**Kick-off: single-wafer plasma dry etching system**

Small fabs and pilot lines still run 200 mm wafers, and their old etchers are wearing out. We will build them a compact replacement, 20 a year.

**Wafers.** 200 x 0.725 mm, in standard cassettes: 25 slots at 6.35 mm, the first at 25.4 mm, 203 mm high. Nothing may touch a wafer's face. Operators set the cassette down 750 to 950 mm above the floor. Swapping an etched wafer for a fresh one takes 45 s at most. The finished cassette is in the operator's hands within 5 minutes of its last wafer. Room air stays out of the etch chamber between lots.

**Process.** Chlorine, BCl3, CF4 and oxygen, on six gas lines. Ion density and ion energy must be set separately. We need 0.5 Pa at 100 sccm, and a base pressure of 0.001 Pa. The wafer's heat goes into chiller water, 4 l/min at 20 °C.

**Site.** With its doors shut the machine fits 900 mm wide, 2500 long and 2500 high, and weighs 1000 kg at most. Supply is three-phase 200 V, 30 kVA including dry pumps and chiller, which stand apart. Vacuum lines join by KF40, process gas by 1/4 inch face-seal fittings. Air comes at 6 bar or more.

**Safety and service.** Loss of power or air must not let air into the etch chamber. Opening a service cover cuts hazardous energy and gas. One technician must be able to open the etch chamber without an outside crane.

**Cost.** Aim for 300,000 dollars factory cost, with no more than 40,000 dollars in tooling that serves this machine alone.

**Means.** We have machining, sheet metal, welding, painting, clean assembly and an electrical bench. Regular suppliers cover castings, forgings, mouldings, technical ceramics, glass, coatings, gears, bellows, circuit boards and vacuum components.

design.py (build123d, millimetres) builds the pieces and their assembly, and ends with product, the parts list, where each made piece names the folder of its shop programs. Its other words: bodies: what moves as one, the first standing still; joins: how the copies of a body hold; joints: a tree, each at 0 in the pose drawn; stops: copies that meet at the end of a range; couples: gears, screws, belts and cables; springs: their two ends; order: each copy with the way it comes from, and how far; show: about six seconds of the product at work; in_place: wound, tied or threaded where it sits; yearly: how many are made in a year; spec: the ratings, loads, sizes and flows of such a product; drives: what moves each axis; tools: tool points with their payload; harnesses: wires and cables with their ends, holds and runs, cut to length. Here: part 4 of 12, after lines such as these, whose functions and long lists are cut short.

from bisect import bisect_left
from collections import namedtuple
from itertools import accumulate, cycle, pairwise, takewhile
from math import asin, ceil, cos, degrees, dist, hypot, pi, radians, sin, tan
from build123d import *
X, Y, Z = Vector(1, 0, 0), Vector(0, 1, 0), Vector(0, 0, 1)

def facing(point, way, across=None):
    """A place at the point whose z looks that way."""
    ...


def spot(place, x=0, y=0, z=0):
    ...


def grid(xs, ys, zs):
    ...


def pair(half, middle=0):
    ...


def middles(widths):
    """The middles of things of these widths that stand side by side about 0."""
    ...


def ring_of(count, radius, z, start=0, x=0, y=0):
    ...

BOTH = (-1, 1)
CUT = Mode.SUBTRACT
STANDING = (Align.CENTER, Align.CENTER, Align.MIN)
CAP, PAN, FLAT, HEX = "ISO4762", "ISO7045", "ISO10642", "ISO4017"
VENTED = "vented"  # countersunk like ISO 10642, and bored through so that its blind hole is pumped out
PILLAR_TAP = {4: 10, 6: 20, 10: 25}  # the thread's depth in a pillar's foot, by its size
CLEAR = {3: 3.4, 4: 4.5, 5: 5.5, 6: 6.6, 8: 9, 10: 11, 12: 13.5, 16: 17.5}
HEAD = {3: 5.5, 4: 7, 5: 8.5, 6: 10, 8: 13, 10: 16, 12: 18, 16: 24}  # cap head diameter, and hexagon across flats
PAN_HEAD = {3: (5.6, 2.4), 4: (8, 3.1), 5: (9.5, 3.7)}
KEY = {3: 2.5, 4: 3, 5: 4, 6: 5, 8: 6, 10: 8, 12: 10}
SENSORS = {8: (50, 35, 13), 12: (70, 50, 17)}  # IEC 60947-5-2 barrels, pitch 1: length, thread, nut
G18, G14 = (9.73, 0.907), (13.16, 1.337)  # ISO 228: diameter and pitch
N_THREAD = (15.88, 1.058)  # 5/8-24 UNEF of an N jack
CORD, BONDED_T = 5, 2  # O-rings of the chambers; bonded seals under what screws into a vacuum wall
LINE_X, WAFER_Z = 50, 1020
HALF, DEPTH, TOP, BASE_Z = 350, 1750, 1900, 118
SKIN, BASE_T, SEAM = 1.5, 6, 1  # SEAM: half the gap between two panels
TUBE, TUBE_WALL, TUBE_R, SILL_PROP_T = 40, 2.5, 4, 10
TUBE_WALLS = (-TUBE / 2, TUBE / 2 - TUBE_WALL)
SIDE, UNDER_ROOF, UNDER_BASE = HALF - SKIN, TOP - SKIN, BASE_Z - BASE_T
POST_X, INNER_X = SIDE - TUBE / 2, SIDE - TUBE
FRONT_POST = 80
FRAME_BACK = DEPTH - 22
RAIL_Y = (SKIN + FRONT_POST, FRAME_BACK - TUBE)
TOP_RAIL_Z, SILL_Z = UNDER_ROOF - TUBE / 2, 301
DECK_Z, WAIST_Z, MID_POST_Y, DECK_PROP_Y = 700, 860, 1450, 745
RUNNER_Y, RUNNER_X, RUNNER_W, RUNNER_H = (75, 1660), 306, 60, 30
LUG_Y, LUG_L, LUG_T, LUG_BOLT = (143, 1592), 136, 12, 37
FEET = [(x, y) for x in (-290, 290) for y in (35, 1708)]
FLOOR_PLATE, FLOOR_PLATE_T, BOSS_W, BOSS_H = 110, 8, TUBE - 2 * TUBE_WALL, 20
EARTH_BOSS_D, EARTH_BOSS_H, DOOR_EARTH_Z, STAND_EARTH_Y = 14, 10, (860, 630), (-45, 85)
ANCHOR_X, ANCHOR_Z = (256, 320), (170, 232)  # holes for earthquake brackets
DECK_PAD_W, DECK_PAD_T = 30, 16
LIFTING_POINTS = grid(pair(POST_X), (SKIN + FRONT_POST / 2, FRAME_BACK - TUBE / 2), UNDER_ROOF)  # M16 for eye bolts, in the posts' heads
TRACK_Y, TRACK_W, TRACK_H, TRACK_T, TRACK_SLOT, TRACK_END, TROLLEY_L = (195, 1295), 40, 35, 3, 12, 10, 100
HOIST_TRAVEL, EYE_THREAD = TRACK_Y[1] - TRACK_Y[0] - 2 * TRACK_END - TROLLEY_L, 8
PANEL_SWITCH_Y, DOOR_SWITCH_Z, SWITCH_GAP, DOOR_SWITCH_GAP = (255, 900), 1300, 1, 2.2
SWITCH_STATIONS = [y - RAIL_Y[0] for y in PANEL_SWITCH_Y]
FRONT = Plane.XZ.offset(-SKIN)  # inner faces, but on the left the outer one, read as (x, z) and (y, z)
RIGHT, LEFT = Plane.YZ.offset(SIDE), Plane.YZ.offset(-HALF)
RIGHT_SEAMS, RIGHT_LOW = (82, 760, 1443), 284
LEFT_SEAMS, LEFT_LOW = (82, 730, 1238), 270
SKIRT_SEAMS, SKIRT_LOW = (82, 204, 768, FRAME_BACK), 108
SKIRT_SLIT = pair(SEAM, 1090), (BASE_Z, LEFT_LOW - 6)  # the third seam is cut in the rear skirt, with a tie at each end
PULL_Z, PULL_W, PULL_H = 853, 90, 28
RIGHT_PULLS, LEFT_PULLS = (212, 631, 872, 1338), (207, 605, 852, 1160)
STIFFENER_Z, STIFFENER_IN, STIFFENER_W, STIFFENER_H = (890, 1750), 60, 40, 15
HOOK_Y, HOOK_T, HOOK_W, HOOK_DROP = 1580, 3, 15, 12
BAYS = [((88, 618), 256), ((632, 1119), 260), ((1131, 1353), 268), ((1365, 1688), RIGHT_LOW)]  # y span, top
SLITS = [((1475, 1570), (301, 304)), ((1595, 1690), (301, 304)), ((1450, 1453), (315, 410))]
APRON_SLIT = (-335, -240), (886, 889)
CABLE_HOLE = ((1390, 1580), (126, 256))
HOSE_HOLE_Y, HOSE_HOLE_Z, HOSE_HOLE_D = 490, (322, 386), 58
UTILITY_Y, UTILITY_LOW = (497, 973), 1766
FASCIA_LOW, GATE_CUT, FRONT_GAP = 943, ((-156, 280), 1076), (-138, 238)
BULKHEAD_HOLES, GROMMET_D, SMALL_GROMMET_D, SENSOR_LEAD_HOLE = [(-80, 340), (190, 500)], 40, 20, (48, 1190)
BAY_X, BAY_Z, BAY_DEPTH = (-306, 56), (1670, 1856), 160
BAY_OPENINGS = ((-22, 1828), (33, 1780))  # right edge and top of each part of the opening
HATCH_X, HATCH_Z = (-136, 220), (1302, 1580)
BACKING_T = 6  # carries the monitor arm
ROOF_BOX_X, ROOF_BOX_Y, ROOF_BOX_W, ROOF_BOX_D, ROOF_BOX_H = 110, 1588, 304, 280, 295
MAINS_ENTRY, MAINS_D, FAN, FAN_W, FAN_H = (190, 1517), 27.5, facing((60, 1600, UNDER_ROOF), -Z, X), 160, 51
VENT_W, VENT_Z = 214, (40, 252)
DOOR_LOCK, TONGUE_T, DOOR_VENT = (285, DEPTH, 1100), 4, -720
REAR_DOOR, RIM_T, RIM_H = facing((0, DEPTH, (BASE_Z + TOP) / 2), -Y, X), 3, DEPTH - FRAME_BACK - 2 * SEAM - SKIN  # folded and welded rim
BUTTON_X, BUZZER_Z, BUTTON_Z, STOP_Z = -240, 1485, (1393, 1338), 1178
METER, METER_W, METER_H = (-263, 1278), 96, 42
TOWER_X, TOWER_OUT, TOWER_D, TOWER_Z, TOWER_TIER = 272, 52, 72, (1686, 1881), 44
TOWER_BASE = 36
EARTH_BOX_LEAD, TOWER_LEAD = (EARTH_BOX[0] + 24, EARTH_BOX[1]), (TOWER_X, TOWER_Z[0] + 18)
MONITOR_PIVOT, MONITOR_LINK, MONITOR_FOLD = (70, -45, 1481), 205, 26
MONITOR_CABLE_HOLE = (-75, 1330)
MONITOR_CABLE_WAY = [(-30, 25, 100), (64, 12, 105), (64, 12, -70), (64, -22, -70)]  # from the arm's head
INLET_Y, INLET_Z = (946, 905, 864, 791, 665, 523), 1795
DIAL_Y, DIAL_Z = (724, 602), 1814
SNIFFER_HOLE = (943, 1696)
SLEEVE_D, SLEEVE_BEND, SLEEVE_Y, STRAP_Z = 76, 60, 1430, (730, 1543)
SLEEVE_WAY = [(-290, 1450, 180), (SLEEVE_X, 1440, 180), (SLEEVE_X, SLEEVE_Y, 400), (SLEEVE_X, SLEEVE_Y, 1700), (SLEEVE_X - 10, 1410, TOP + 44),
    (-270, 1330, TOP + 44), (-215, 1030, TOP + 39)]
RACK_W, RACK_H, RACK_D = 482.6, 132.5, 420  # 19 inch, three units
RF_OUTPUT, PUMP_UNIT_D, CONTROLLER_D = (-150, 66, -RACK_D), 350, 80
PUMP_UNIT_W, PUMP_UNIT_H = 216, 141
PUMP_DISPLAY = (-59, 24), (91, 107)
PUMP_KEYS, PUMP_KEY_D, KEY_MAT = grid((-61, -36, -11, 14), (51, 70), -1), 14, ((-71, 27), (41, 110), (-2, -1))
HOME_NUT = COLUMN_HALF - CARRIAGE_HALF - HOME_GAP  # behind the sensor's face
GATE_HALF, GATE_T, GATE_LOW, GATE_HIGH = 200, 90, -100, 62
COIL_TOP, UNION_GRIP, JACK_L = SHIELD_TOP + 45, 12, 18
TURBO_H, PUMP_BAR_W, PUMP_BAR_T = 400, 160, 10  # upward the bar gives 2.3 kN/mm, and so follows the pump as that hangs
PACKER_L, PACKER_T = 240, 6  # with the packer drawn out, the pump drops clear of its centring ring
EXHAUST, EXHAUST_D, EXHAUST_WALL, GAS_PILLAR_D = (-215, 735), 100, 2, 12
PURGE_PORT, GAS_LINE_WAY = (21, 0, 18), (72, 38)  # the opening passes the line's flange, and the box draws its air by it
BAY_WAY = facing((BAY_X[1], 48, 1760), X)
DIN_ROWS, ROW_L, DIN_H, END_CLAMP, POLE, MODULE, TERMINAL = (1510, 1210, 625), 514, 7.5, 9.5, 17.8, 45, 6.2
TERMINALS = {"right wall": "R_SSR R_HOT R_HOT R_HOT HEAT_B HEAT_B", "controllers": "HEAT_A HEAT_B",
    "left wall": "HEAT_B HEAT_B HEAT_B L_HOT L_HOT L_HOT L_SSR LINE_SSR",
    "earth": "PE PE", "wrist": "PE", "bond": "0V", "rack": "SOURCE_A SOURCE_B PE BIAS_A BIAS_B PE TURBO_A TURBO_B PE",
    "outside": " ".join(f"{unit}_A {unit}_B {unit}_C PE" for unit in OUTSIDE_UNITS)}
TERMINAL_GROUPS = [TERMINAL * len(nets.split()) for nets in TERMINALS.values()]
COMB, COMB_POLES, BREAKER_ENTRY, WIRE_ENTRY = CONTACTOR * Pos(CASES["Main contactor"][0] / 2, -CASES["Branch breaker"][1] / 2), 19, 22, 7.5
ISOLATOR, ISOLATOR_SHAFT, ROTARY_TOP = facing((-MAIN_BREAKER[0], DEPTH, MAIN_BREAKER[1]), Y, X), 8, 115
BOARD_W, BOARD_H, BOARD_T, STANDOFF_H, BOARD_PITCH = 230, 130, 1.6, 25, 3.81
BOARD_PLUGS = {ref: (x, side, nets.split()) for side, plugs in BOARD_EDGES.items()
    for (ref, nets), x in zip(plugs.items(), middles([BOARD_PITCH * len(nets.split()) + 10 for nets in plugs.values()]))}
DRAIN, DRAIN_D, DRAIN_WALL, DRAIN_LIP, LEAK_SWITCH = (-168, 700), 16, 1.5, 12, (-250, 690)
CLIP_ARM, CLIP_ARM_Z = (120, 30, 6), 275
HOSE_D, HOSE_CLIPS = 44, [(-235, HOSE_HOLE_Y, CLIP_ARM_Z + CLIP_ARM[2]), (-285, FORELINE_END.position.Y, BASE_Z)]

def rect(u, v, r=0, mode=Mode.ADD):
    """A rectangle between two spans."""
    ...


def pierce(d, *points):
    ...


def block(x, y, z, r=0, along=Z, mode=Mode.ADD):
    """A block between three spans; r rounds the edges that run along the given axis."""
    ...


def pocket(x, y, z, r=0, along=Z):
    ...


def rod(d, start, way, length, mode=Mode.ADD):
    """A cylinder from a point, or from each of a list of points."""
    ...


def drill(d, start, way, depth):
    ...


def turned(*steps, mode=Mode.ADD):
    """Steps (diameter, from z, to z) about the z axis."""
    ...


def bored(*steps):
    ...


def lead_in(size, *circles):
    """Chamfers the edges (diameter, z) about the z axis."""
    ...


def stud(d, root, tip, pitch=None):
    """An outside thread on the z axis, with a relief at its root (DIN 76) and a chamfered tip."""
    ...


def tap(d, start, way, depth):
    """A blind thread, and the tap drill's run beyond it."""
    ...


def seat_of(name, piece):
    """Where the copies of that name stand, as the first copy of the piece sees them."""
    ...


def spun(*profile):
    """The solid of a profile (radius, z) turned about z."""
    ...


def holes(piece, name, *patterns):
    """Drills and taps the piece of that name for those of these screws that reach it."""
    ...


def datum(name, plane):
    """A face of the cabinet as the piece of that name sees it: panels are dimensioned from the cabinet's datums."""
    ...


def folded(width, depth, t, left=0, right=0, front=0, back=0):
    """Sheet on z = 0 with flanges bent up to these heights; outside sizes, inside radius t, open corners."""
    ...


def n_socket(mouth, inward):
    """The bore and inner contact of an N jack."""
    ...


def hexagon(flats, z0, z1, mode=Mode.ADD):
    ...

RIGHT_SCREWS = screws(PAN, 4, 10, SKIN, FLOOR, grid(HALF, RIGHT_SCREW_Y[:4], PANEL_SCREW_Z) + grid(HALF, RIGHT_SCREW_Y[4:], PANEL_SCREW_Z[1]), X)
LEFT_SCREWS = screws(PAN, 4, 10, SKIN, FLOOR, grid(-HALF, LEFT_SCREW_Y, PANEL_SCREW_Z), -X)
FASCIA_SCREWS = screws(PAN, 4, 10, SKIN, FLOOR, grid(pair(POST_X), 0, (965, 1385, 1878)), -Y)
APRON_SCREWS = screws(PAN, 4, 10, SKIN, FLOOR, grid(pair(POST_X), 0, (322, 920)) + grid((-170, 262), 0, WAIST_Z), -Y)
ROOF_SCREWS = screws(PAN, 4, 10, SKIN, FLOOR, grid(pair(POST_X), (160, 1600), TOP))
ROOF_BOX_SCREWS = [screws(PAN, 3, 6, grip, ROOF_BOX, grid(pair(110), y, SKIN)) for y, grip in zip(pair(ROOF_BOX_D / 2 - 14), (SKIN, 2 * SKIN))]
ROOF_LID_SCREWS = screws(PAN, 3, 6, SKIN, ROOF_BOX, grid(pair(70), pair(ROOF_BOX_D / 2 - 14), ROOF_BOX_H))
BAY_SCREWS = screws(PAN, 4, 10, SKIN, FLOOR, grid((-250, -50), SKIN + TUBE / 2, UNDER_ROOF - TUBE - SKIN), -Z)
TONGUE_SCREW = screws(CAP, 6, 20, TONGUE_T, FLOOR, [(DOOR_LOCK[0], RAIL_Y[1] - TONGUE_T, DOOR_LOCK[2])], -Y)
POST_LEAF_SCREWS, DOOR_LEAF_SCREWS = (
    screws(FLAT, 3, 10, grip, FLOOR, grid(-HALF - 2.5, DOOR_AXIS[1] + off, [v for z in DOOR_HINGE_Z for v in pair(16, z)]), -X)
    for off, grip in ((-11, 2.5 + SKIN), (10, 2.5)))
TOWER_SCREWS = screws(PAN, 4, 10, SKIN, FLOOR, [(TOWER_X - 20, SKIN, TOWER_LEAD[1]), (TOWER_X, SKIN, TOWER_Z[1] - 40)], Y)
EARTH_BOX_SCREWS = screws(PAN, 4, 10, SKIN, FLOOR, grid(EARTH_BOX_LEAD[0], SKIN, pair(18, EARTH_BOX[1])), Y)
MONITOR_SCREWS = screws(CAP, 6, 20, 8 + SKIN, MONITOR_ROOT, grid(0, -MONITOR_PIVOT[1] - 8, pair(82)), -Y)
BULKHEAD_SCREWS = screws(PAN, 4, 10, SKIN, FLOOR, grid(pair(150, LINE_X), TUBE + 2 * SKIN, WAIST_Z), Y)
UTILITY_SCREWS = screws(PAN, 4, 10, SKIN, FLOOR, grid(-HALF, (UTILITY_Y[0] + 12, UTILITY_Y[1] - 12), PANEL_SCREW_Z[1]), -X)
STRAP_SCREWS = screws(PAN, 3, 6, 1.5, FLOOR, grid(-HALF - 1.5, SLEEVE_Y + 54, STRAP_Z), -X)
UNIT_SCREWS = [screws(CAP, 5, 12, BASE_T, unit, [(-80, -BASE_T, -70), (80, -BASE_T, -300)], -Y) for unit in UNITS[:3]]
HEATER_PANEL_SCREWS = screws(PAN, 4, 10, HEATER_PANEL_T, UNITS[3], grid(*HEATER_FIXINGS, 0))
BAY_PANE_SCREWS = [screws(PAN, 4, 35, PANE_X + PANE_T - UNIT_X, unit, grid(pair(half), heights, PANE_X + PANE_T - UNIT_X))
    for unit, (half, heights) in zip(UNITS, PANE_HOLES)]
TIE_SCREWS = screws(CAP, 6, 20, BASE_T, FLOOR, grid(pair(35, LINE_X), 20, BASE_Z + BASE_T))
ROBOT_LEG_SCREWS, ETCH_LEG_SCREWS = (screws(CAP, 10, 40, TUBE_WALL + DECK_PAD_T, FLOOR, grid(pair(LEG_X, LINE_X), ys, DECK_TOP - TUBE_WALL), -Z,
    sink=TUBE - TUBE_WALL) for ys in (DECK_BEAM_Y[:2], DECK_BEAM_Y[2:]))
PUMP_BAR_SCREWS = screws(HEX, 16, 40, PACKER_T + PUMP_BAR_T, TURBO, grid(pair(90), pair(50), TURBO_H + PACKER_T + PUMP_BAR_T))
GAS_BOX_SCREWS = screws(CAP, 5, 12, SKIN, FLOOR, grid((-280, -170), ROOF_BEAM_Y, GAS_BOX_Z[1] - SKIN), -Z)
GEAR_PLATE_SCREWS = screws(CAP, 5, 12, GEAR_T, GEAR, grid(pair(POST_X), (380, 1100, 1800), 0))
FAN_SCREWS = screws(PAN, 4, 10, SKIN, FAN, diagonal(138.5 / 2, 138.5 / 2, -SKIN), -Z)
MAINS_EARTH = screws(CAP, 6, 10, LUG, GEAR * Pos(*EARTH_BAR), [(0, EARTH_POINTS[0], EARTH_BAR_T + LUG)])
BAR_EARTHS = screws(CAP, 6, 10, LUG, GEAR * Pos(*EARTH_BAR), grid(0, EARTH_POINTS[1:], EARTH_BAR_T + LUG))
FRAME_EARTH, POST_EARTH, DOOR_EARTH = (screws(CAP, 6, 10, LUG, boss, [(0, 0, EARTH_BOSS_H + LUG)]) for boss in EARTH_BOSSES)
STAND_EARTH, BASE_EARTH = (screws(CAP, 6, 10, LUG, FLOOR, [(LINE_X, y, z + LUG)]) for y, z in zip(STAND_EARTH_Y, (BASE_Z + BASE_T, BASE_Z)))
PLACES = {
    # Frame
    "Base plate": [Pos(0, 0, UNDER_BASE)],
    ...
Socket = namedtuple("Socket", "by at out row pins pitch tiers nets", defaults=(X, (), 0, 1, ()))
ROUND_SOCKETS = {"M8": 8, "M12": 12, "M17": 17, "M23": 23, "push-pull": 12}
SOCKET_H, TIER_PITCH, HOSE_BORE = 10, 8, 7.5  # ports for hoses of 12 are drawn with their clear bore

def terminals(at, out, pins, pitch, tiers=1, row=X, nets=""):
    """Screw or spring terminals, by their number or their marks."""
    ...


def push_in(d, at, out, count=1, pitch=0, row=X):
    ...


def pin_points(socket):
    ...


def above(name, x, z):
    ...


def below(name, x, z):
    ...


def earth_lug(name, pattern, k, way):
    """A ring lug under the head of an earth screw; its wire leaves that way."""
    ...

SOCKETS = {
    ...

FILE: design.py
    "Purge valve": {"X1": push_in(4, (0, 0, 65), Z), "in": push_in(6, PURGE_PORT, X, row=Y)},
    "Gas transducer": {"X1": Socket("M12 4", (0, 0, 80), Z)},
    "Flow controller": {"X1": Socket("M12 4", (39 + SOCKET_H, 0, 117), X, Y)},
    "Main breaker": {"line": terminals((0, 65, 45), Y, "1 3 5", 25), "load": terminals((0, -65, 45), -Y, "2 4 6", 25),
        "tap": terminals((-25, -65, 22), -Y, 2, 10)},
    "Main contactor": {"line": terminals(*above("Main contactor", 0, 45 - DIN_H), "1 3 5", 22),
        "load": terminals(*below("Main contactor", 0, 45 - DIN_H), "2 4 6", 22), "coil": terminals(*below("Main contactor", -24, 64), "A1 A2 21 22", 8, 2)},
    "Comb busbar": {"X1": terminals((3.5 * POLE, -35, 30), -Y, "L1 L2 L3", POLE)},
    **{name: {"top": terminals(*above(name, 0, BREAKER_ENTRY), poles, POLE), "bottom": terminals(*below(name, 0, BREAKER_ENTRY), poles, POLE)}
        for name, poles in (("Circuit breaker", 2), ("Branch breaker", 3))},
    "Control supply": {"AC": terminals(*above("Control supply", 0, 20), "L N PE", 7.5), "DC": terminals(*below("Control supply", 0, 55), 2, 7.5)},
    "Supply distributor": {"in": terminals(*below("Supply distributor", 10, 25), 2, 7.5), "X1": terminals(*below("Supply distributor", 0, 55), 20, 4, 2),
        "X2": terminals(*above("Supply distributor", 0, 55), 6, 4), "X3": terminals(*above("Supply distributor", 0, 32), 2, 4)},
    "Safety relay": {"X1": terminals(*below("Safety relay", 0, 55), "A1 A2 13 23 14 24 Y32", 5, 2),
        "X2": terminals(*above("Safety relay", 0, 35), "S11 S12 S21 S22 S33 S34 X", 5, 2, nets="S11 S12 S21 S22 S33 S34 DRY"),
        "X3": terminals(*above("Safety relay", 0, 65), "Y1 Y2", 5)},
    "Logic controller": {"DC": Socket("pluggable 5.08 2", *above("Logic controller", -35, 50)),
        "in": Socket("pluggable 3.81 12", *above("Logic controller", 20, 50)), "out": Socket("pluggable 3.81 8", *below("Logic controller", -30, 50)),
        "P1": Socket("RJ45", *below("Logic controller", 15, 50)), "P2": Socket("RJ45", *below("Logic controller", 38, 50))},
    "Signal module": {"X1": Socket("pluggable 3.81 10", *above("Signal module", 0, 38)), "X2": Socket("pluggable 3.81 11", *below("Signal module", 0, 38))},
    "Heater relay": {"load": terminals(*above("Heater relay", 0, 20), "L1 T1", 10), "drive": terminals(*below("Heater relay", 0, 20), "A1 A2", 6)},
    "Terminal row": {name + end: terminals(*side("Terminal row", x, 20), len(nets.split()), TERMINAL, nets=nets)
        for (name, nets), x in zip(TERMINALS.items(), middles(TERMINAL_GROUPS)) for end, side in ((" in", above), ("", below))},
    "Stepper driver": {"motors": Socket("pluggable 3.81 12", *above("Stepper driver", 0, 18)),
        "X1": Socket("pluggable 3.81 6", *below("Stepper driver", 0, 55))},
    "Servo drive": {"mains": Socket("pluggable 5.08 3", (-10, 72, 24), Y), "DC": Socket("pluggable 3.81 4", (10, 72, 36), Y),
        "P1": Socket("RJ45", (-10, 72, 64), Y), "P2": Socket("RJ45", (10, 72, 64), Y), "motor": Socket("M17", (0, -72 - SOCKET_H, 24), -Y),
        "home": Socket("pluggable 3.81 3", (0, -72, 55), -Y)},
    "Chuck supply": {"X1": Socket("pluggable 3.81 5", (0, 72, 60), Y), "HV": Socket("push-pull", (0, -72 - SOCKET_H, 29), -Y)},
    "Computer": {"DC": Socket("pluggable 5.08 2", (-90, -63, 58), -Y), "LAN": Socket("RJ45", (-60, -63, 58), -Y),
        "screen": Socket("RJ45", (-25, -63, 42), -Y),
        **{f"COM{k}": Socket("D-sub 9", p, -Y) for k, p in enumerate(grid((25, 75), -69, (56, 30)), 1)}},
    "Interlock board": {ref: Socket(f"pluggable 3.81 {len(nets)}", (x, side * BOARD_H / 2, 5), side * Y, nets=nets)
        for ref, (x, side, nets) in BOARD_PLUGS.items()},
    "Earth bar": {"mains": earth_lug("Earth bar", MAINS_EARTH, 0, -X), "frame": earth_lug("Earth bar", BAR_EARTHS, 0, X),
        "row": earth_lug("Earth bar", BAR_EARTHS, 1, X)},
    "Earth boss": {"X1": earth_lug("Earth boss", FRAME_EARTH, 0, -Z)},
    "Stand floor": {"PE": earth_lug("Stand floor", STAND_EARTH, 0, Y)},
    "Base plate": {"PE": earth_lug("Base plate", BASE_EARTH, 0, -Y)},
    "Mains gland": {"supply": Socket("open", (0, 0, ROOF_BOX_H + 4), -Z), "jacket": Socket("strip", (0, 0, -16), -Z, nets=("L1", "L2", "L3", "PE"))},
    "Cable sleeve": {"X1": Socket("open", Vector(SLEEVE_WAY[-1]) - SLEEVE_WAY[0], (Vector(SLEEVE_WAY[-2]) - SLEEVE_WAY[-1]).normalized()),
        "control": Socket("open", Vector(SLEEVE_WAY[3]) - SLEEVE_WAY[0] - (20, SLEEVE_D / 2 + 8, 0), Vector(2, 0, -5).normalized())},
    "Monitor head": {"X1": Socket("open", MONITOR_CABLE_WAY[-1], (Vector(MONITOR_CABLE_WAY[-2]) - MONITOR_CABLE_WAY[-1]).normalized())},
    "Cabinet fan": {"X1": Socket("lead", (-76, 32, FAN_H), Z)},
    "Hose fitting": {"X1": push_in(12, (0, 0, 28), Z)},
    "Flow switch": {"X1": Socket("M12 4", (0, 0, 75), Z)},
    "Leak switch": {"X1": Socket("lead", (0, 0, 32), Z)},
    "Helium dump valve": {"X1": push_in(6, (0, 0, 80), Z), "line": push_in(6, (25, 0, 23), X, 2, 12, Y)},
    "Air dump valve": {"X1": Socket("M8 3", (0, 60 + SOCKET_H, 31), Y), "in": push_in(8, (0, 0, 62), Z)},
    "Coil union": {"X1": push_in(6, (0, 0, 16), Z)},
    "Helium controller": {"in": push_in(6, (0, 66, 20), Y), "out": push_in(6, (0, 44, 40), Z), "X1": Socket("M12 5", (0, -15, 125), Z)},
    "Nitrogen regulator": {"in": push_in(12, (0, 35, 45), Y), "out": push_in(12, (0, -35, 40), -Y, 2, 24), "gauge": push_in(4, (0, -33, 60), -Y),
        "purge": push_in(6, (-18, -18, 75), Z), "pump": push_in(6, (18, 18, 75), Z)},
    "Air regulator": {"in": push_in(8, (-8, 35, 105), Y), "drives": push_in(8, (15, 35, 105), Y),
        "out": push_in(8, (15, -35, 105), -Y), "pilot": push_in(6, (-3, -35, 105), -Y),
        "gauge": push_in(4, (-17, -33, 105), -Y), "X1": Socket("M8 3", (-35, 0, 135), Z)},
    "Valve terminal": {"in": push_in(8, (-15, -95, 25), -Y), "front": push_in(6, (22, -52, 38), Z, 4, 12, Y),
        "gate": push_in(6, (22, -16, 38), Z, 2, 12, Y), "pins": push_in(6, (22, 14, 38), Z, 2, 12, Y),
        "pumps": push_in(6, (22, 44, 38), Z, 3, 11, Y), "X1": Socket("D-sub 15", (-8, 74, 66), Z),
        "X2": Socket("M8 3", (-11, -75, 62 + SOCKET_H), Z)},
    "Gate restrictor": {"X1": push_in(6, (0, 0, 32), Z), "cross": push_in(4, (18, 0, 17), X, 2, 10, Z)},
    "Gauge elbow": {"X1": push_in(4, (16, 0, 20), X, row=Y)},
    "Pilot terminal": {"in": push_in(6, (0, 20, 58), Z), "inlets": push_in(4, (0, 68, 32), Y, 6, 9), "outlets": push_in(4, (0, -68, 32), -Y, 8, 6.5),
        "X1": Socket("D-sub 15", (0, -25, 56), Z)},
    "Gas module": {"P1": Socket("RJ45", (0, 30, 50), Z), "DC": Socket("pluggable 3.81 5", (0, 0, 50), Z),
        "pressure": terminals((0, 60, 32), Y, 12, 4), "flow": terminals((0, -60, 32), -Y, 39, 4, 3)},
    "Exhaust switch": {"X1": Socket("M8 3", (0, 0, 36 + SOCKET_H), Z)},
}


def connectors(name, *marks):
    """Adds its sockets, terminal entries and tube ports, or those with these marks, to the unit of that name."""
    for socket in [SOCKETS[name][mark] for mark in marks or SOCKETS.get(name, ())]:
        (kind, *sizes), inward = socket.by.split(), -socket.out
        if kind in ROUND_SOCKETS:
            rod(ROUND_SOCKETS[kind], socket.at, inward, SOCKET_H + 1)
            drill(ROUND_SOCKETS[kind] - 2.4, socket.at, inward, 6)
            rod(ROUND_SOCKETS[kind] - 5, Vector(socket.at) + inward, inward, 6)  # contact carrier
        elif kind == "fitting":
            rod(1.25 * int(sizes[0]) + 3, list(pin_points(socket).values()), inward, 12)
            drill(min(int(sizes[0]), HOSE_BORE), list(pin_points(socket).values()), inward, 10)
        elif kind == "ferrule":
            drill(min(socket.pitch / 2, WIRE_ENTRY), list(pin_points(socket).values()), inward, 7)
        elif kind in ("D-sub", "RJ45", "C19", "pluggable", "JST"):
            with BuildSketch(Plane(socket.at, x_dir=socket.row, z_dir=inward)) as mouth:
                if kind == "D-sub":
                    Trapezoid(4.5 + 1.4 * int(sizes[0]), 8.4, 80)
                elif kind == "pluggable":
                    Rectangle(float(sizes[0]) * int(sizes[1]), 7)
                else:
                    Rectangle(*{"RJ45": (12, 7), "C19": (29, 21), "JST": (12, 5)}[kind])
            extrude(mouth.sketch, 7, mode=Mode.ADD if kind in ("D-sub", "JST") else CUT)
            if kind == "C19":
                rod(3, [spot(facing(socket.at, inward, socket.row), x, y, 1) for x, y in ((0, 4), (-6.5, -4), (6.5, -4))], inward, 7)


# ==== Pieces ====
def make_screw(kind, d, length):
    with BuildPart() as screw:
        turned((d, -length, 0))
        if kind == CAP:
            turned((HEAD[d], 0, d))
            hexagon(KEY[d], 0.45 * d, d, CUT)
        elif kind == HEX:
            hexagon(HEAD[d], 0, 0.63 * d)
        elif kind in (FLAT, VENTED):
            add(spun((0, 0), (1.12 * d, 0), (d / 2, -0.62 * d), (0, -0.62 * d)))
            hexagon(0.65 * d, -0.4 * d, 0, CUT)
            if kind == VENTED:
                bored((d / 4, -length, 0))
        else:
            across, high = PAN_HEAD[d]
            add(spun((0, 0), (across / 2, 0), (across / 2, 0.45 * high), (0.3 * across, high), (0, high)))
            with Locations(Pos(0, 0, high), Pos(0, 0, high) * Rot(0, 0, 90)):
                Box(d, 0.2 * d, high, mode=CUT)
    return screw.part


def make_ring(bore, outside, high):
    """A plain ring on z = 0: bearing ring, lip seal, washer, spacer or bellows."""
    with BuildPart() as ring:
        turned((outside, 0, high))
        bored((bore, 0, high))
    return ring.part


def make_o_ring(bore, cord=CORD):
    with BuildPart() as ring:
        Torus((bore + cord) / 2, cord / 2)
    return ring.part


def make_laid_o_ring(width, depth, r, cord=CORD):
    with BuildPart() as ring:
        with BuildSketch(mode=Mode.PRIVATE) as track:
            RectangleRounded(width, depth, r)
        path = track.sketch.wire()
        with BuildSketch(Plane(path @ 0, z_dir=path % 0)):
            Circle(cord / 2)
        sweep(path=path)
    return ring.part

def make_pillar(d, length, size, stud_length):
    """A round pillar on z = 0, tapped at its foot, with a stud on top and spanner flats."""
    with BuildPart() as pillar:
        turned((d, 0, length))
        lead_in(0.5, (d, 0), (d, length))
        stud(size, length, length + stud_length)
        tap(size, (0, 0, 0), Z, PILLAR_TAP[size])
        for side in BOTH:
            pocket((side * 0.4 * d, side * d), pair(d), pair(7, length - 12))
    return pillar.part


def make_sensor(d, nut_at):
    """A threaded barrel that looks along z from z = 0, with its jam nut that far behind its face and a plug at its tail."""
    length, threaded, flats = SENSORS[d]
    plug = min(d, 12)
    with BuildPart() as sensor:
        turned((d, -threaded, 0), (d - 1.4, 10 - length, 0), (plug, -length, 10 - length))
        hexagon(flats, -nut_at - 4, -nut_at)
        bored((plug - 2.4, -length, 6 - length))
        rod(1, ring_of(4, plug / 5, 1 - length, 45), Z, 5)
    return sensor.part


def sensor_seat(face):
    """In a round wall, the thread of a home sensor whose face is there, and a flat for its jam nut."""
    drill(8, face, -Y, 2 * HOME_NUT)  # M8 x 1
    pocket(pair(2 * HOME_NUT), (face.Y - 2 * HOME_NUT, face.Y - HOME_NUT), pair(12, face.Z))


# ---- Frame ----
def tube(width, depth, length):
    with BuildSketch() as section:
        RectangleRounded(width, depth, TUBE_R)
        RectangleRounded(width - 2 * TUBE_WALL, depth - 2 * TUBE_WALL, TUBE_R - TUBE_WALL, mode=CUT)
    extrude(section.sketch, length)


def make_base_plate():
    with BuildPart() as plate:
        with BuildSketch():
            rect(pair(SIDE), (SKIN, FRAME_BACK), 4)
            pierce(18, *FEET)
        extrude(amount=BASE_T)
        drill(DRAIN_D + 0.2, DRAIN, Z, BASE_T)
        drill(6, HOSE_CLIPS[1][:2], Z, BASE_T)  # M6
        holes(plate, "Base plate", *UNIT_SCREWS, TIE_SCREWS, BASE_EARTH)
    return plate.part


def make_runner():
    with BuildPart() as runner:
        tube(RUNNER_W, RUNNER_H, RUNNER_Y[1] - RUNNER_Y[0])
        drill(CLEAR[12], grid(RUNNER_W / 2, 0, [v - RUNNER_Y[0] for y in LUG_Y for v in pair(LUG_BOLT, y)]), -X, TUBE_WALL)
    return runner.part


def make_anchor_lug():
    with BuildPart() as lug:
        with BuildSketch():
            rect(pair(LUG_L / 2), (-20, RUNNER_H / 2), 2)
            pierce(12, (-LUG_BOLT, 0), (LUG_BOLT, 0))  # M12
        extrude(amount=LUG_T)
    return lug.part


def make_front_post():
    with BuildPart() as post:
        tube(TUBE, FRONT_POST, UNDER_ROOF - BASE_Z)
        drill(11, grid(pair(POST_X - ANCHOR_X[1]), -FRONT_POST / 2, [z - BASE_Z for z in ANCHOR_Z]), Y, TUBE_WALL)  # for M8 rivet nuts
        holes(post, "Front post", FASCIA_SCREWS, APRON_SCREWS)
    return post.part


def make_rear_post():
    with BuildPart() as post:
        tube(TUBE, TUBE, UNDER_ROOF - BASE_Z)
        drill(12, (0, -TUBE / 2, DOOR_SWITCH_Z - BASE_Z), Y, TUBE)  # M12 x 1
        holes(post, "Rear post", POST_LEAF_SCREWS)
    return post.part


def make_mid_post():
    with BuildPart() as post:
        tube(TUBE, TUBE, TOP_RAIL_Z - SILL_Z - TUBE)
        holes(post, "Mid post", GEAR_PLATE_SCREWS)
    return post.part


def make_side_rail():
    """One jig drills it for all four places: as sill or top rail, left or right."""
    with BuildPart() as rail:
        tube(TUBE, TUBE, RAIL_Y[1] - RAIL_Y[0])
        holes(rail, "Side rail", LEFT_SCREWS, RIGHT_SCREWS, ROOF_SCREWS, UTILITY_SCREWS)
    return rail.part


def make_deck_rail():
    with BuildPart() as rail:
        tube(TUBE, TUBE, MID_POST_Y - TUBE / 2 - RAIL_Y[0])
        drill(12, grid(TUBE_WALLS[0], 0, SWITCH_STATIONS), X, TUBE_WALL)  # M12 x 1
        drill(CLEAR[12], grid(TUBE_WALLS[1], 0, SWITCH_STATIONS), X, TUBE_WALL)  # the switch looks through the outer wall at its panel
    return rail.part


def make_deck_prop():
    with BuildPart() as prop:
        tube(TUBE, TUBE, DECK_Z - SILL_Z - TUBE)
        drill(3.5, (0, TUBE / 2, TUBE), -Y, TUBE_WALL)  # vents the welded tube
    return prop.part


def make_sill_prop():
    """One jig drills all eight; two of them carry the heater panel."""
    with BuildPart() as prop:
        Box(TUBE, SILL_PROP_T, SILL_Z - TUBE / 2 - BASE_Z, align=STANDING)
        holes(prop, "Sill prop", HEATER_PANEL_SCREWS)
    return prop.part


def make_cross_beam():
    """One jig drills it for all nine places."""
    with BuildPart() as beam:
        tube(TUBE, TUBE, 2 * INNER_X)
        holes(beam, "Cross beam", BAY_SCREWS, ROOF_BOX_SCREWS[1], APRON_SCREWS, BULKHEAD_SCREWS, GAS_BOX_SCREWS, ROBOT_LEG_SCREWS)
    return beam.part


def make_deck_pad():
    """All eight are faced and drilled in one set-up after the frame is welded, so that both chambers stand on one plane."""
    with BuildPart() as pad:
        block(pair(DECK_PAD_W / 2), pair(DECK_PAD_W / 2), (0, DECK_PAD_T))
        bored((CLEAR[10], 0, DECK_PAD_T))
    return pad.part


def make_clip_arm():
    length, wide, thick = CLIP_ARM
    with BuildPart() as arm:
        block((0, length), pair(wide / 2), (0, thick))
        drill(6, seat_of("Hose clip", "Clip arm")[0].position, -Z, thick)  # M6
    return arm.part


def make_pump_bar():
    with BuildPart() as bar:
        block(pair(INNER_X, LINE_X), pair(PUMP_BAR_W / 2), (0, PUMP_BAR_T))
        holes(bar, "Pump bar", PUMP_BAR_SCREWS)
    return bar.part


def make_pump_packer():
    with BuildPart() as packer:
        block(pair(PACKER_L / 2), pair(PUMP_BAR_W / 2), (0, PACKER_T), 20)
        holes(packer, "Pump packer", PUMP_BAR_SCREWS)
    return packer.part


def make_hoist_track():
    length = TRACK_Y[1] - TRACK_Y[0]
    with BuildPart() as track:
        block(pair(TRACK_W / 2), (0, length), (-TRACK_H, 0), 4, Y)
        pocket(pair(TRACK_W / 2 - TRACK_T), (TRACK_END, length - TRACK_END), (TRACK_T - TRACK_H, -TRACK_T))
        pocket(pair(TRACK_SLOT / 2), (TRACK_END, length - TRACK_END), (-TRACK_H, -TRACK_T))
    return track.part


def make_hoist_trolley():
    with BuildPart() as trolley:
        block(pair(TRACK_W / 2 - TRACK_T - 0.2), pair(TROLLEY_L / 2), (TRACK_T + 0.05, TRACK_H - TRACK_T - 0.3), 12, X)
        block(pair(4), pair(30), (-25, 10))
        rod(90, (-35, 0, -60), X, 70)
        rod(100, (38, 0, -60), X, 14)  # hand wheel
        rod(16, (0, 0, -60), X, 40)
        rod(16, (0, 0, -100), -Z, 26)
        with Locations(facing((0, 0, -142), X)):
            Torus(18, 5)
    return trolley.part


def make_eye_bolt():
    with BuildPart() as bolt:  # DIN 580
        turned((EYE_THREAD, -13, 0), (20, 0, 6))
        with Locations(facing((0, 0, 18.5), Y)):
            Torus(14, 4)
    return bolt.part


def make_earth_boss():
    with BuildPart() as boss:  # its face is left bare
        turned((EARTH_BOSS_D, 0, EARTH_BOSS_H))
        bored((6, 0, EARTH_BOSS_H))  # M6
        lead_in(0.5, (EARTH_BOSS_D, EARTH_BOSS_H))
    return boss.part


def make_tapped_block():
    """It takes a levelling foot or, in a post's head, an eye bolt."""
    with BuildPart() as boss:
        block(pair(BOSS_W / 2), pair(BOSS_W / 2), (0, BOSS_H), 3)
        bored((16, 0, BOSS_H))  # M16
    return boss.part


def make_floor_plate():
    with BuildPart() as plate:
        block(pair(FLOOR_PLATE / 2), pair(FLOOR_PLATE / 2), (0, FLOOR_PLATE_T), 3)
    return plate.part


def make_levelling_foot():
    with BuildPart() as foot:
        add(spun((0, 0), (27.5, 0), (27.5, 4), (14, 13), (8, 13), (8, 160), (0, 160)))
        hexagon(24, 13, 26)
    return foot.part


def make_nut(d, flats, high):
    with BuildPart() as nut:
        hexagon(flats, 0, high)
        bored((d, 0, high))
    return nut.part


# ---- Skin ----
def pull_holes(ys):
    for y in ys:
        rect(pair(PULL_W / 2, y), pair(PULL_H / 2, PULL_Z), mode=CUT)


def right_panel(name, k):
    with BuildPart() as panel:
        with BuildSketch(datum(name, RIGHT)):
            rect((RIGHT_SEAMS[k] + SEAM, RIGHT_SEAMS[k + 1] - SEAM), (RIGHT_LOW, TOP), 5)
            pull_holes(RIGHT_PULLS[2 * k:2 * k + 2])
        extrude(amount=SKIN)
        holes(panel, name, RIGHT_SCREWS)
    return panel.part


def make_right_front_panel():
    return right_panel("Right front panel", 0)


def make_right_middle_panel():
    return right_panel("Right middle panel", 1)


def make_right_rear_panel():
    with BuildPart() as panel:
        with BuildSketch(datum("Right rear panel", RIGHT)):
            rect((RIGHT_SEAMS[2] + SEAM, FRAME_BACK), (RIGHT_LOW, TOP))
            rect((RAIL_Y[1] + SEAM, FRAME_BACK), (UNDER_BASE, TOP))
            for ys, zs in SLITS:
                rect(ys, zs, 1, CUT)
        extrude(amount=SKIN)
        holes(panel, "Right rear panel", RIGHT_SCREWS)
    return panel.part


def make_panel_hook():
    """It drops over the sill and holds the rear panel's foot."""
    throat = TUBE + SEAM
    with BuildPart() as hook:
        with BuildSketch() as outline:
            rect((0, throat + HOOK_W), (-HOOK_DROP, 2 * HOOK_W))
            rect((0, throat), (-HOOK_DROP, SEAM), mode=CUT)
            chamfer(outline.vertices().group_by(Axis.Y)[0], 4)
        extrude(amount=HOOK_T)
    return hook.part


def make_bay_surround():
    with BuildPart() as panel:
        with BuildSketch(datum("Bay surround", RIGHT)):
            rect((RIGHT_SEAMS[0] - 8, RAIL_Y[1]), (SKIRT_LOW, RIGHT_LOW - SEAM))
            for ys, top in BAYS:
                rect(ys, (BASE_Z, top), mode=CUT)
        extrude(amount=SKIN)
    return panel.part


def make_left_front_panel():
    arch = HOSE_HOLE_Z[1] - HOSE_HOLE_D / 2
    with BuildPart() as panel:
        with BuildSketch(datum("Left front panel", LEFT)):
            rect((LEFT_SEAMS[0] + SEAM, LEFT_SEAMS[1] - SEAM), (LEFT_LOW + SEAM, TOP), 5)
            rect(UTILITY_Y, (UTILITY_LOW, TOP), mode=CUT)
            pull_holes(LEFT_PULLS[:2])
            rect(pair(HOSE_HOLE_D / 2, HOSE_HOLE_Y), (HOSE_HOLE_Z[0] - 12, arch), mode=CUT)
            pierce(HOSE_HOLE_D, (HOSE_HOLE_Y, arch))
        extrude(amount=SKIN)
        holes(panel, "Left front panel", LEFT_SCREWS)
    return panel.part


def make_left_middle_panel():
    with BuildPart() as panel:
        with BuildSketch(datum("Left middle panel", LEFT)):
            rect((LEFT_SEAMS[1] + SEAM, LEFT_SEAMS[2] - SEAM), (LEFT_LOW + SEAM, TOP), 5)
            rect(UTILITY_Y, (UTILITY_LOW, TOP), mode=CUT)
            pull_holes(LEFT_PULLS[2:])
            pierce(30, SNIFFER_HOLE)
        extrude(amount=SKIN)
        holes(panel, "Left middle panel", LEFT_SCREWS)
    return panel.part


def make_left_rear_panel():
    with BuildPart() as panel:
        with BuildSketch(datum("Left rear panel", LEFT)):
            rect((LEFT_SEAMS[2] + SEAM, FRAME_BACK), (LEFT_LOW + SEAM, TOP), 2)
        extrude(amount=SKIN)
        holes(panel, "Left rear panel", LEFT_SCREWS, POST_LEAF_SCREWS, STRAP_SCREWS)
    return panel.part


def skirt(name, k):
    with BuildPart() as panel:
        with BuildSketch(datum(name, LEFT)):
            rect((SKIRT_SEAMS[k] + SEAM, SKIRT_SEAMS[k + 1] - SEAM), (UNDER_BASE, LEFT_LOW - SEAM), 2)
            rect(*CABLE_HOLE, 4, CUT)
            rect(*SKIRT_SLIT, mode=CUT)
        extrude(amount=SKIN)
    return panel.part


def make_front_skirt():
    return skirt("Front skirt", 0)


def make_middle_skirt():
    return skirt("Middle skirt", 1)


def make_rear_skirt():
    return skirt("Rear skirt", 2)


def make_panel_stiffener():
    return folded(STIFFENER_Z[1] - STIFFENER_Z[0], STIFFENER_W, SKIN, front=STIFFENER_H, back=STIFFENER_H)


def make_flush_pull():
    with BuildPart() as pull:
        block(pair(PULL_W / 2 + 4), pair(PULL_H / 2 + 4), (0, 2), 3)
        block(pair(PULL_W / 2 - 0.1), pair(PULL_H / 2 - 0.1), (-18, 0), 2)
        with BuildSketch(Plane.YZ):  # barbs
            Polygon((-PULL_H / 2 - 0.5, -SKIN), (1 - PULL_H / 2, -8), (PULL_H / 2 - 1, -8), (PULL_H / 2 + 0.5, -SKIN), align=None)
        extrude(amount=20, both=True)
        pocket(pair(PULL_W / 2 - 1.6), pair(PULL_H / 2 - 1.6), (-16.5, 2), 2)
    return pull.part


def make_fascia():
    with BuildPart() as panel:
        with BuildSketch(datum("Fascia", FRONT)):
            rect(pair(SIDE), (FASCIA_LOW + 2 * SEAM, TOP), 2)
            rect(GATE_CUT[0], (FASCIA_LOW, GATE_CUT[1]), mode=CUT)
            rect(BAY_X, BAY_Z, 2, CUT)
            rect(HATCH_X, HATCH_Z, 2, CUT)
            rect(pair(METER_W / 2 - 3, METER[0]), pair(METER_H / 2 - 3, METER[1]), mode=CUT)
            pierce(22.3, *[(BUTTON_X, z) for z in (BUZZER_Z, *BUTTON_Z, STOP_Z)])
            pierce(12, TOWER_LEAD, EARTH_BOX_LEAD)
            pierce(SMALL_GROMMET_D, SENSOR_LEAD_HOLE)
        extrude(amount=SKIN)
        holes(panel, "Fascia", FASCIA_SCREWS, TOWER_SCREWS, EARTH_BOX_SCREWS)
    return panel.part


def make_bay_mask():
    with BuildPart() as mask:
        with BuildSketch(datum("Bay mask", FRONT.offset(-SKIN))):
            rect((BAY_X[0] + 8, BAY_X[1] + 20), (BAY_Z[0] - 20, BAY_Z[1] + 2))
            for right, top in BAY_OPENINGS:
                rect((BAY_X[0], right), (BAY_Z[0], top), mode=CUT)
        extrude(amount=SKIN)
    return mask.part


def make_instrument_bay():
    with BuildPart() as bay:
        add(folded(BAY_X[1] - BAY_X[0] + 3, 192, SKIN, *[BAY_DEPTH] * 4))
        add(PLACES["Instrument bay"][0].inverse() * BAY_WAY * spun((0, -3), (GROMMET_D / 2, -3), (GROMMET_D / 2, 3), (0, 3)), mode=CUT)
        holes(bay, "Instrument bay", BAY_SCREWS)
    return bay.part


def make_grommet(hole, bore, sheet, lip=4):
    with BuildPart() as grommet:
        turned((hole + 2 * lip, -3, 0), (hole, 0, sheet), (hole + 2 * lip, sheet, sheet + 3))
        bored((bore, -3, sheet + 3))
    return grommet.part


def make_hatch():
    with BuildPart() as hatch:
        with BuildSketch(datum("Hatch", FRONT)):
            rect((HATCH_X[0] + 2.5, HATCH_X[1] - 2.5), (HATCH_Z[0] + 2.5, HATCH_Z[1] - 2.5), 2)
            pierce(SMALL_GROMMET_D, MONITOR_CABLE_HOLE)
        extrude(amount=SKIN)
        holes(hatch, "Hatch", MONITOR_SCREWS)
    return hatch.part


def make_hatch_backing():
    with BuildPart() as plate:
        with BuildSketch(datum("Hatch backing", FRONT.offset(-BACKING_T))):
            rect((HATCH_X[0] - 20, HATCH_X[1] + 20), (HATCH_Z[0] - 20, HATCH_Z[1] + 20), 5)
            pierce(40, MONITOR_CABLE_HOLE)
        extrude(amount=BACKING_T)
        holes(plate, "Hatch backing", MONITOR_SCREWS)
    return plate.part


def apron(name, side):
    with BuildPart() as panel:
        with BuildSketch(datum(name, FRONT)):
            rect((side * SIDE, FRONT_GAP[side > 0]), (UNDER_BASE, FASCIA_LOW - 2 * SEAM), 2)
            rect(pair(GATE_HALF + 6, LINE_X), (FASCIA_LOW - 43, FASCIA_LOW), mode=CUT)
            pierce(14, *[(side * x, z) for x in ANCHOR_X for z in ANCHOR_Z])
            if side < 0:
                rect(*APRON_SLIT, 1, CUT)
        extrude(amount=SKIN)
        holes(panel, name, APRON_SCREWS)
    return panel.part


def make_left_apron():
    return apron("Left apron", -1)


def make_right_apron():
    return apron("Right apron", 1)


def make_front_bulkhead():
    with BuildPart() as panel:
        with BuildSketch(datum("Front bulkhead", FRONT.offset(-TUBE - SKIN))):
            rect((FRONT_GAP[0] - 25, FRONT_GAP[1] + 25), (BASE_Z + 20, WAIST_Z + TUBE / 2), 2)
            pierce(GROMMET_D, *BULKHEAD_HOLES)
        extrude(amount=SKIN)
        holes(panel, "Front bulkhead", BULKHEAD_SCREWS)
    return panel.part


def make_roof():
    with BuildPart() as roof:
        with BuildSketch():
            rect(pair(SIDE - 0.5), (SKIN + 0.5, FRAME_BACK), 2)
            pierce(FAN_W - 4, tuple(FAN.position)[:2])
            pierce(40.5, MAINS_ENTRY)  # gland M40
            pierce(EXHAUST_D + 2, EXHAUST)
            pierce(17, *[p[:2] for p in LIFTING_POINTS])
        extrude(amount=SKIN)
        holes(roof, "Roof", ROOF_SCREWS, FAN_SCREWS, *ROOF_BOX_SCREWS)
    return roof.part


def make_roof_box_wall():
    high = ROOF_BOX_H - SKIN
    with BuildPart() as wall:
        add(folded(ROOF_BOX_W - 4 - 2 * SKIN, high, SKIN, front=20, back=20))
        pocket(pair(VENT_W / 2), [z - high / 2 for z in VENT_Z], (0, SKIN), 4)
        holes(wall, "Roof box wall", *ROOF_BOX_SCREWS, ROOF_LID_SCREWS)
    return wall.part


def make_roof_box_side():
    with BuildPart() as side:
        with BuildSketch():
            rect(pair(ROOF_BOX_D / 2 - 2), (0, ROOF_BOX_H - 2 * SKIN))
            rect(pair(VENT_W / 2), VENT_Z, 4, CUT)
        extrude(amount=SKIN)
    return side.part


def make_grille():
    with BuildPart() as grille:
        with BuildSketch():
            Rectangle(VENT_W + 26, VENT_W + 26)
            with GridLocations(52, 10, 4, 21):
                Rectangle(46, 3, mode=CUT)
        extrude(amount=1)
    return grille.part


def make_roof_box_lid():
    with BuildPart() as lid:
        add(folded(ROOF_BOX_W, ROOF_BOX_D, SKIN, *[15] * 4))
        drill(GROMMET_D, seat_of("Grommet", "Roof box lid")[6].position, Z, SKIN)
        holes(lid, "Roof box lid", ROOF_LID_SCREWS)
    return lid.part


def make_rear_door():
    with BuildPart() as door:
        add(folded(2 * HALF, TOP - BASE_Z, SKIN, front=SKIN + RIM_H, back=SKIN + RIM_H))
        drill(22.3, [(x, z - REAR_DOOR.position.Z, 0) for x, y, z in (DOOR_LOCK, ISOLATOR.position)], Z, SKIN)
        pocket(pair(VENT_W / 2), pair(VENT_W / 2, DOOR_VENT), (0, SKIN), 4)  # air inlet
    return door.part


def make_door_stile():
    with BuildPart() as stile:
        block(pair(RIM_T / 2), pair((TOP - BASE_Z) / 2 - 2 * SKIN), (0, RIM_H))
        holes(stile, "Door stile", DOOR_LEAF_SCREWS)
    return stile.part


def hinge_leaf(name, side, knuckles, pattern):
    with BuildPart() as leaf:
        block((1.5, 4), (side * 4.2, side * 17), pair(25))
        for z0, z1 in knuckles:
            turned((8, z0, z1))
            block((1.5, 4), (0, side * 5), (z0, z1))
        if side < 0:
            turned((4, -25, 25))  # pin
        else:
            bored((4.1, -25, 25))
        holes(leaf, name, pattern)
    return leaf.part


def make_post_leaf():
    return hinge_leaf("Post leaf", -1, [(-25, -10), (10.1, 25)], POST_LEAF_SCREWS)


def make_door_leaf():
    return hinge_leaf("Door leaf", 1, [(-10, 10)], DOOR_LEAF_SCREWS)


def make_door_lock_body():
    with BuildPart() as body:
        turned((28, 0, 4), (22, -DEPTH + RAIL_Y[1] + 0.1, 0))
        bored((12.1, -70, 4))
    return body.part


def make_door_lock_plug():
    grip = DEPTH - RAIL_Y[1]
    with BuildPart() as plug:
        turned((12, -grip, 4.1), (20, 4.1, 7))
        add(make_ring(15, 20, 7).moved(Pos(0, 0, 7)))  # the shroud lets only a double-bit key at the pin
        turned((5, 7, 13))
        block(pair(5.5), pair(1), (7, 12))
        block(pair(4), pair(4), (-grip - TONGUE_T + 0.5, -grip))
        holes(plug, "Door lock plug", TONGUE_SCREW)
    return plug.part


def make_door_lock_tongue():
    with BuildPart() as tongue:
        block((-10, 42), pair(10), (0, TONGUE_T), 4)
        pocket(pair(4.05), pair(4.05), (0, TONGUE_T))
    return tongue.part


# ---- Fittings on the fascia ----
def tower_end(z0, z1):
    with BuildSketch(Plane.XY.offset(z0)) as outline:
        Circle(TOWER_D / 2)
        rect(pair(TOWER_D / 2 - 4), (0, TOWER_OUT))
    extrude(outline.sketch, z1 - z0)


def make_tower_body():
    high = TOWER_Z[1] - TOWER_Z[0]
    with BuildPart() as body:
        tower_end(0, TOWER_BASE)
        tower_end(TOWER_BASE + 3 * TOWER_TIER, high)
        block(pair(TOWER_D / 2 - 4), (TOWER_OUT - 14, TOWER_OUT), (0, high))
        holes(body, "Tower body", TOWER_SCREWS)
    return body.part


def make_tower_lens():
    with BuildPart() as lens:
        with BuildSketch():
            Circle(TOWER_D / 2)
            rect(pair(TOWER_D / 2), (0, TOWER_OUT - 14))
        extrude(amount=TOWER_TIER)
        chamfer(lens.edges().filter_by(Plane.XY), 1.5)
    return lens.part


def panel_barrel(name):
    """The M22 barrel and contact block of a unit for a 22.3 hole (IEC 60947-5-1)."""
    turned((22, -16, 0))
    block(pair(7), pair(7), (-45, -16))
    connectors(name)


def make_buzzer():
    with BuildPart() as buzzer:
        turned((68, 0, 10))
        fillet(buzzer.edges().sort_by(Axis.Z)[-1], 4)
        drill(3, ring_of(12, 20, 10) + ring_of(6, 10, 10), -Z, 2)
        panel_barrel("Buzzer")
    return buzzer.part


def make_push_button():
    with BuildPart() as button:
        block(pair(15), (-17, 25), (0, 2), 3)
        turned((29, 2, 11), (22, 11, 14))
        panel_barrel("Push button")
    return button.part


def make_stop_button_body():
    with BuildPart() as body:
        block(pair(32), (-32, 78), (0, 1), 4)  # legend plate
        turned((29.5, 1, 15))
        panel_barrel("Stop button body")
        bored((16.1, 2, 15))
    return body.part


def make_stop_button_head():
    with BuildPart() as head:
        turned((16, 7, 20), (40, 20, 36))
        fillet(head.edges().sort_by(Axis.Z)[-1], 7)
    return head.part


def make_panel_instrument(name, width, high, rim, front, deep, sheet):
    """A bezel before the panel, a case behind it, and two catches."""
    w, h = width / 2 - rim, high / 2 - rim
    with BuildPart() as case:
        block(pair(width / 2), pair(high / 2), (0, front), 1.5)
        block(pair(w - 0.2), pair(h - 0.2), (-deep, 0))
        with BuildSketch(Plane.YZ):
            Polygon((-h - 0.5, -sheet), (1 - h, -sheet - 5), (h - 1, -sheet - 5), (h + 0.5, -sheet), align=None)
        extrude(amount=8, both=True)
        pocket(pair(w - 1.6), pair(h - 1.6), (-deep, 0))
        if name in SOCKETS:
            block(pair(w - 1.6), pair(12), (-deep, 12 - deep))  # terminal block
            connectors(name)
    return case.part


def make_earthing_box():
    with BuildPart() as box:
        block(pair(28), pair(31), (0, 20), 3)
        drill(4, grid(pair(10), -31, 10), Y, 15)
        holes(box, "Earthing box", EARTH_BOX_SCREWS)
    return box.part


def make_monitor_bracket():
    wall = -MONITOR_PIVOT[1]
    with BuildPart() as bracket:
        block(pair(26), (wall - 8, wall), pair(98), 5, Y)
        block(pair(16), (0, wall - 8), (-66, -36))
        turned((42, -66, -36), (16, -36, -2))
        holes(bracket, "Monitor bracket", MONITOR_SCREWS)
    return bracket.part


def monitor_link(z0, z1):
    block((0, MONITOR_LINK), pair(15), (z0 + 1, z1 - 1), 8, X)
    rod(42, [(0, 0, z0), (MONITOR_LINK, 0, z0)], Z, z1 - z0)
    bored((16.1, z0, z1))


def make_monitor_inner_link():
    with BuildPart() as arm:
        monitor_link(-36, -2)
        rod(36, (MONITOR_LINK, 0, -2), Z, 4)
        rod(16, (MONITOR_LINK, 0, 2), Z, 34)
    return arm.part


def make_monitor_outer_link():
    with BuildPart() as arm:
        monitor_link(2, 36)
        drill(16.1, (MONITOR_LINK, 0, 2), Z, 34)
    return arm.part


def make_monitor_head():
    with BuildPart() as head:
        turned((44, -64, 1.8), (16, 1.8, 36), (44, 36, 78))
        fillet(head.edges().sort_by(Axis.Z)[-1], 12)
        block((0, 34), pair(14), (-62, -22), 4, Y)
        block((34, 37), pair(46), pair(46, -50), 8, X)
        drill(4.5, grid(34, pair(37.5), pair(37.5, -50)), X, 3)  # VESA 75
    return head.part


# ---- Left side ----
def make_utility_plate():
    with BuildPart() as plate:
        with BuildSketch(datum("Utility plate", LEFT)):
            rect((UTILITY_Y[0] + 2 * SEAM, UTILITY_Y[1] - 2 * SEAM), (UTILITY_LOW + 2 * SEAM, TOP), 2)
            pierce(14.6, *[(y, INLET_Z) for y in INLET_Y])
            pierce(13.5, *[(y, DIAL_Z) for y in DIAL_Y])
        extrude(amount=SKIN)
        holes(plate, "Utility plate", UTILITY_SCREWS, LEFT_SCREWS)
    return plate.part


def make_gas_inlet():
    with BuildPart() as inlet:
        turned((6.35, -24, -14), (14.29, -14, 0), (10, 0, 22), (14.29, 28, 38.9), (12.2, 38.9, 43.3))  # face seal 1/4 male, 9/16-18
        hexagon(19, 0, 6)
        hexagon(15.9, 22, 28)
        with Locations((0, 0, 42.9)):
            Torus(7.85 / 2, 0.8)
        bored((4.6, -24, 44))
    return inlet.part


def make_supply_gauge():
    with BuildPart() as gauge:
        turned((54, 0, 22), (G14[0], -13, 0))
        bored((44, 19, 22), (3, -13, -3))
    return gauge.part


def make_dial():
    with BuildPart() as dial:
        turned((44, 0, 1), (5, 1, 2))
        with Locations((0, 0, 1)):
            with PolarLocations(18, 11, -45, 297):
                Box(4, 0.7, 0.6, mode=CUT)
            with PolarLocations(8, 1, 225):
                Box(16, 1.2, 1, align=STANDING)  # pointer
    return dial.part


def make_cable_sleeve():
    with BuildPart() as sleeve:
        with BuildLine() as way:
            FilletPolyline(*[Vector(p) - Vector(SLEEVE_WAY[0]) for p in SLEEVE_WAY], radius=SLEEVE_BEND)
        with BuildSketch(Plane((0, 0, 0), z_dir=Vector(SLEEVE_WAY[1]) - Vector(SLEEVE_WAY[0]))):
            Circle(SLEEVE_D / 2)
            Circle(SLEEVE_D / 2 - 1, mode=CUT)
        sweep(path=way.wire())
    return sleeve.part


def make_sleeve_strap():
    with BuildPart() as strap:
        turned((SLEEVE_D + 2.6, -6, 6))
        block((SLEEVE_D / 2, SLEEVE_D / 2 + 3), pair(6), pair(6))
        block((SLEEVE_D / 2 + 1.5, SLEEVE_D / 2 + 3), (0, 62), pair(6))
        bored((SLEEVE_D - 0.1, -6, 6))
        holes(strap, "Sleeve strap", STRAP_SCREWS)
    return strap.part


# ---- Instrument bays ----
def generator(name, k):
    with BuildPart() as unit:
        block(pair(RACK_W / 2), (0, RACK_H), (-14, 0))
        block(pair(215), (0, RACK_H - 3), (-RACK_D, -14))
        pocket((-190, -70), (78, 112), (-1.5, 0), 2)  # display
        rod(14, grid((-180, -150, -120, -90), 48, 0), Z, 3)
        rod(30, (-25, 66, 0), Z, 14)
        with BuildSketch():  # air inlet
            with Locations((115, RACK_H / 2)), GridLocations(60, 12, 3, 8):
                Rectangle(52, 5)
        extrude(amount=-3, mode=CUT)
        rod(N_THREAD[0], RF_OUTPUT, -Z, JACK_L)
        n_socket(Vector(RF_OUTPUT) - Z * JACK_L, Z)
        connectors(name)
        holes(unit, name, UNIT_SCREWS[k], BAY_PANE_SCREWS[k])
    return unit.part


def make_source_generator():
    return generator("Source generator", 0)


def make_bias_generator():
    return generator("Bias generator", 1)


def make_pump_controller():
    with BuildPart() as unit:
        block(pair(PUMP_UNIT_W / 2), (0, PUMP_UNIT_H), (-PUMP_UNIT_D, 0))
        connectors("Pump controller")
        rod(5, grid(40, (49, 57, 65, 73, 106), 0), Z, 2)  # lamps
        for x in (-95, 83):  # the front's own slotted screws
            rod(11, (x, 114, 0), Z, 3)
            pocket(pair(0.6, x), pair(6, 114), (1.5, 3))
        drill(2.5, (2, 29, 0), -Z, 3)  # reset
        pocket((42, 77), (25, 41), (-4, 0), 1)
        block((51, 68), (29, 37), (-4, 2), 2)  # serial socket
        rod(5, grid(pair(12.5, 59.5), 33, -4), Z, 5)
        drill(2.8, grid(pair(12.5, 59.5), 33, 1), -Z, 4)
        pocket(*KEY_MAT, 3)
        drill(PUMP_KEY_D + 0.2, PUMP_KEYS, Z, 1)
        pocket(*PUMP_DISPLAY, (-1, 0), 1)
        holes(unit, "Pump controller", UNIT_SCREWS[2], BAY_PANE_SCREWS[2])
    return unit.part


def make_pump_keys():
    with BuildPart() as mat:
        block(*KEY_MAT, 3)
        rod(PUMP_KEY_D, PUMP_KEYS, Z, 2.2)
        block(*PUMP_DISPLAY, (-1, 1), 1)
    return mat.part
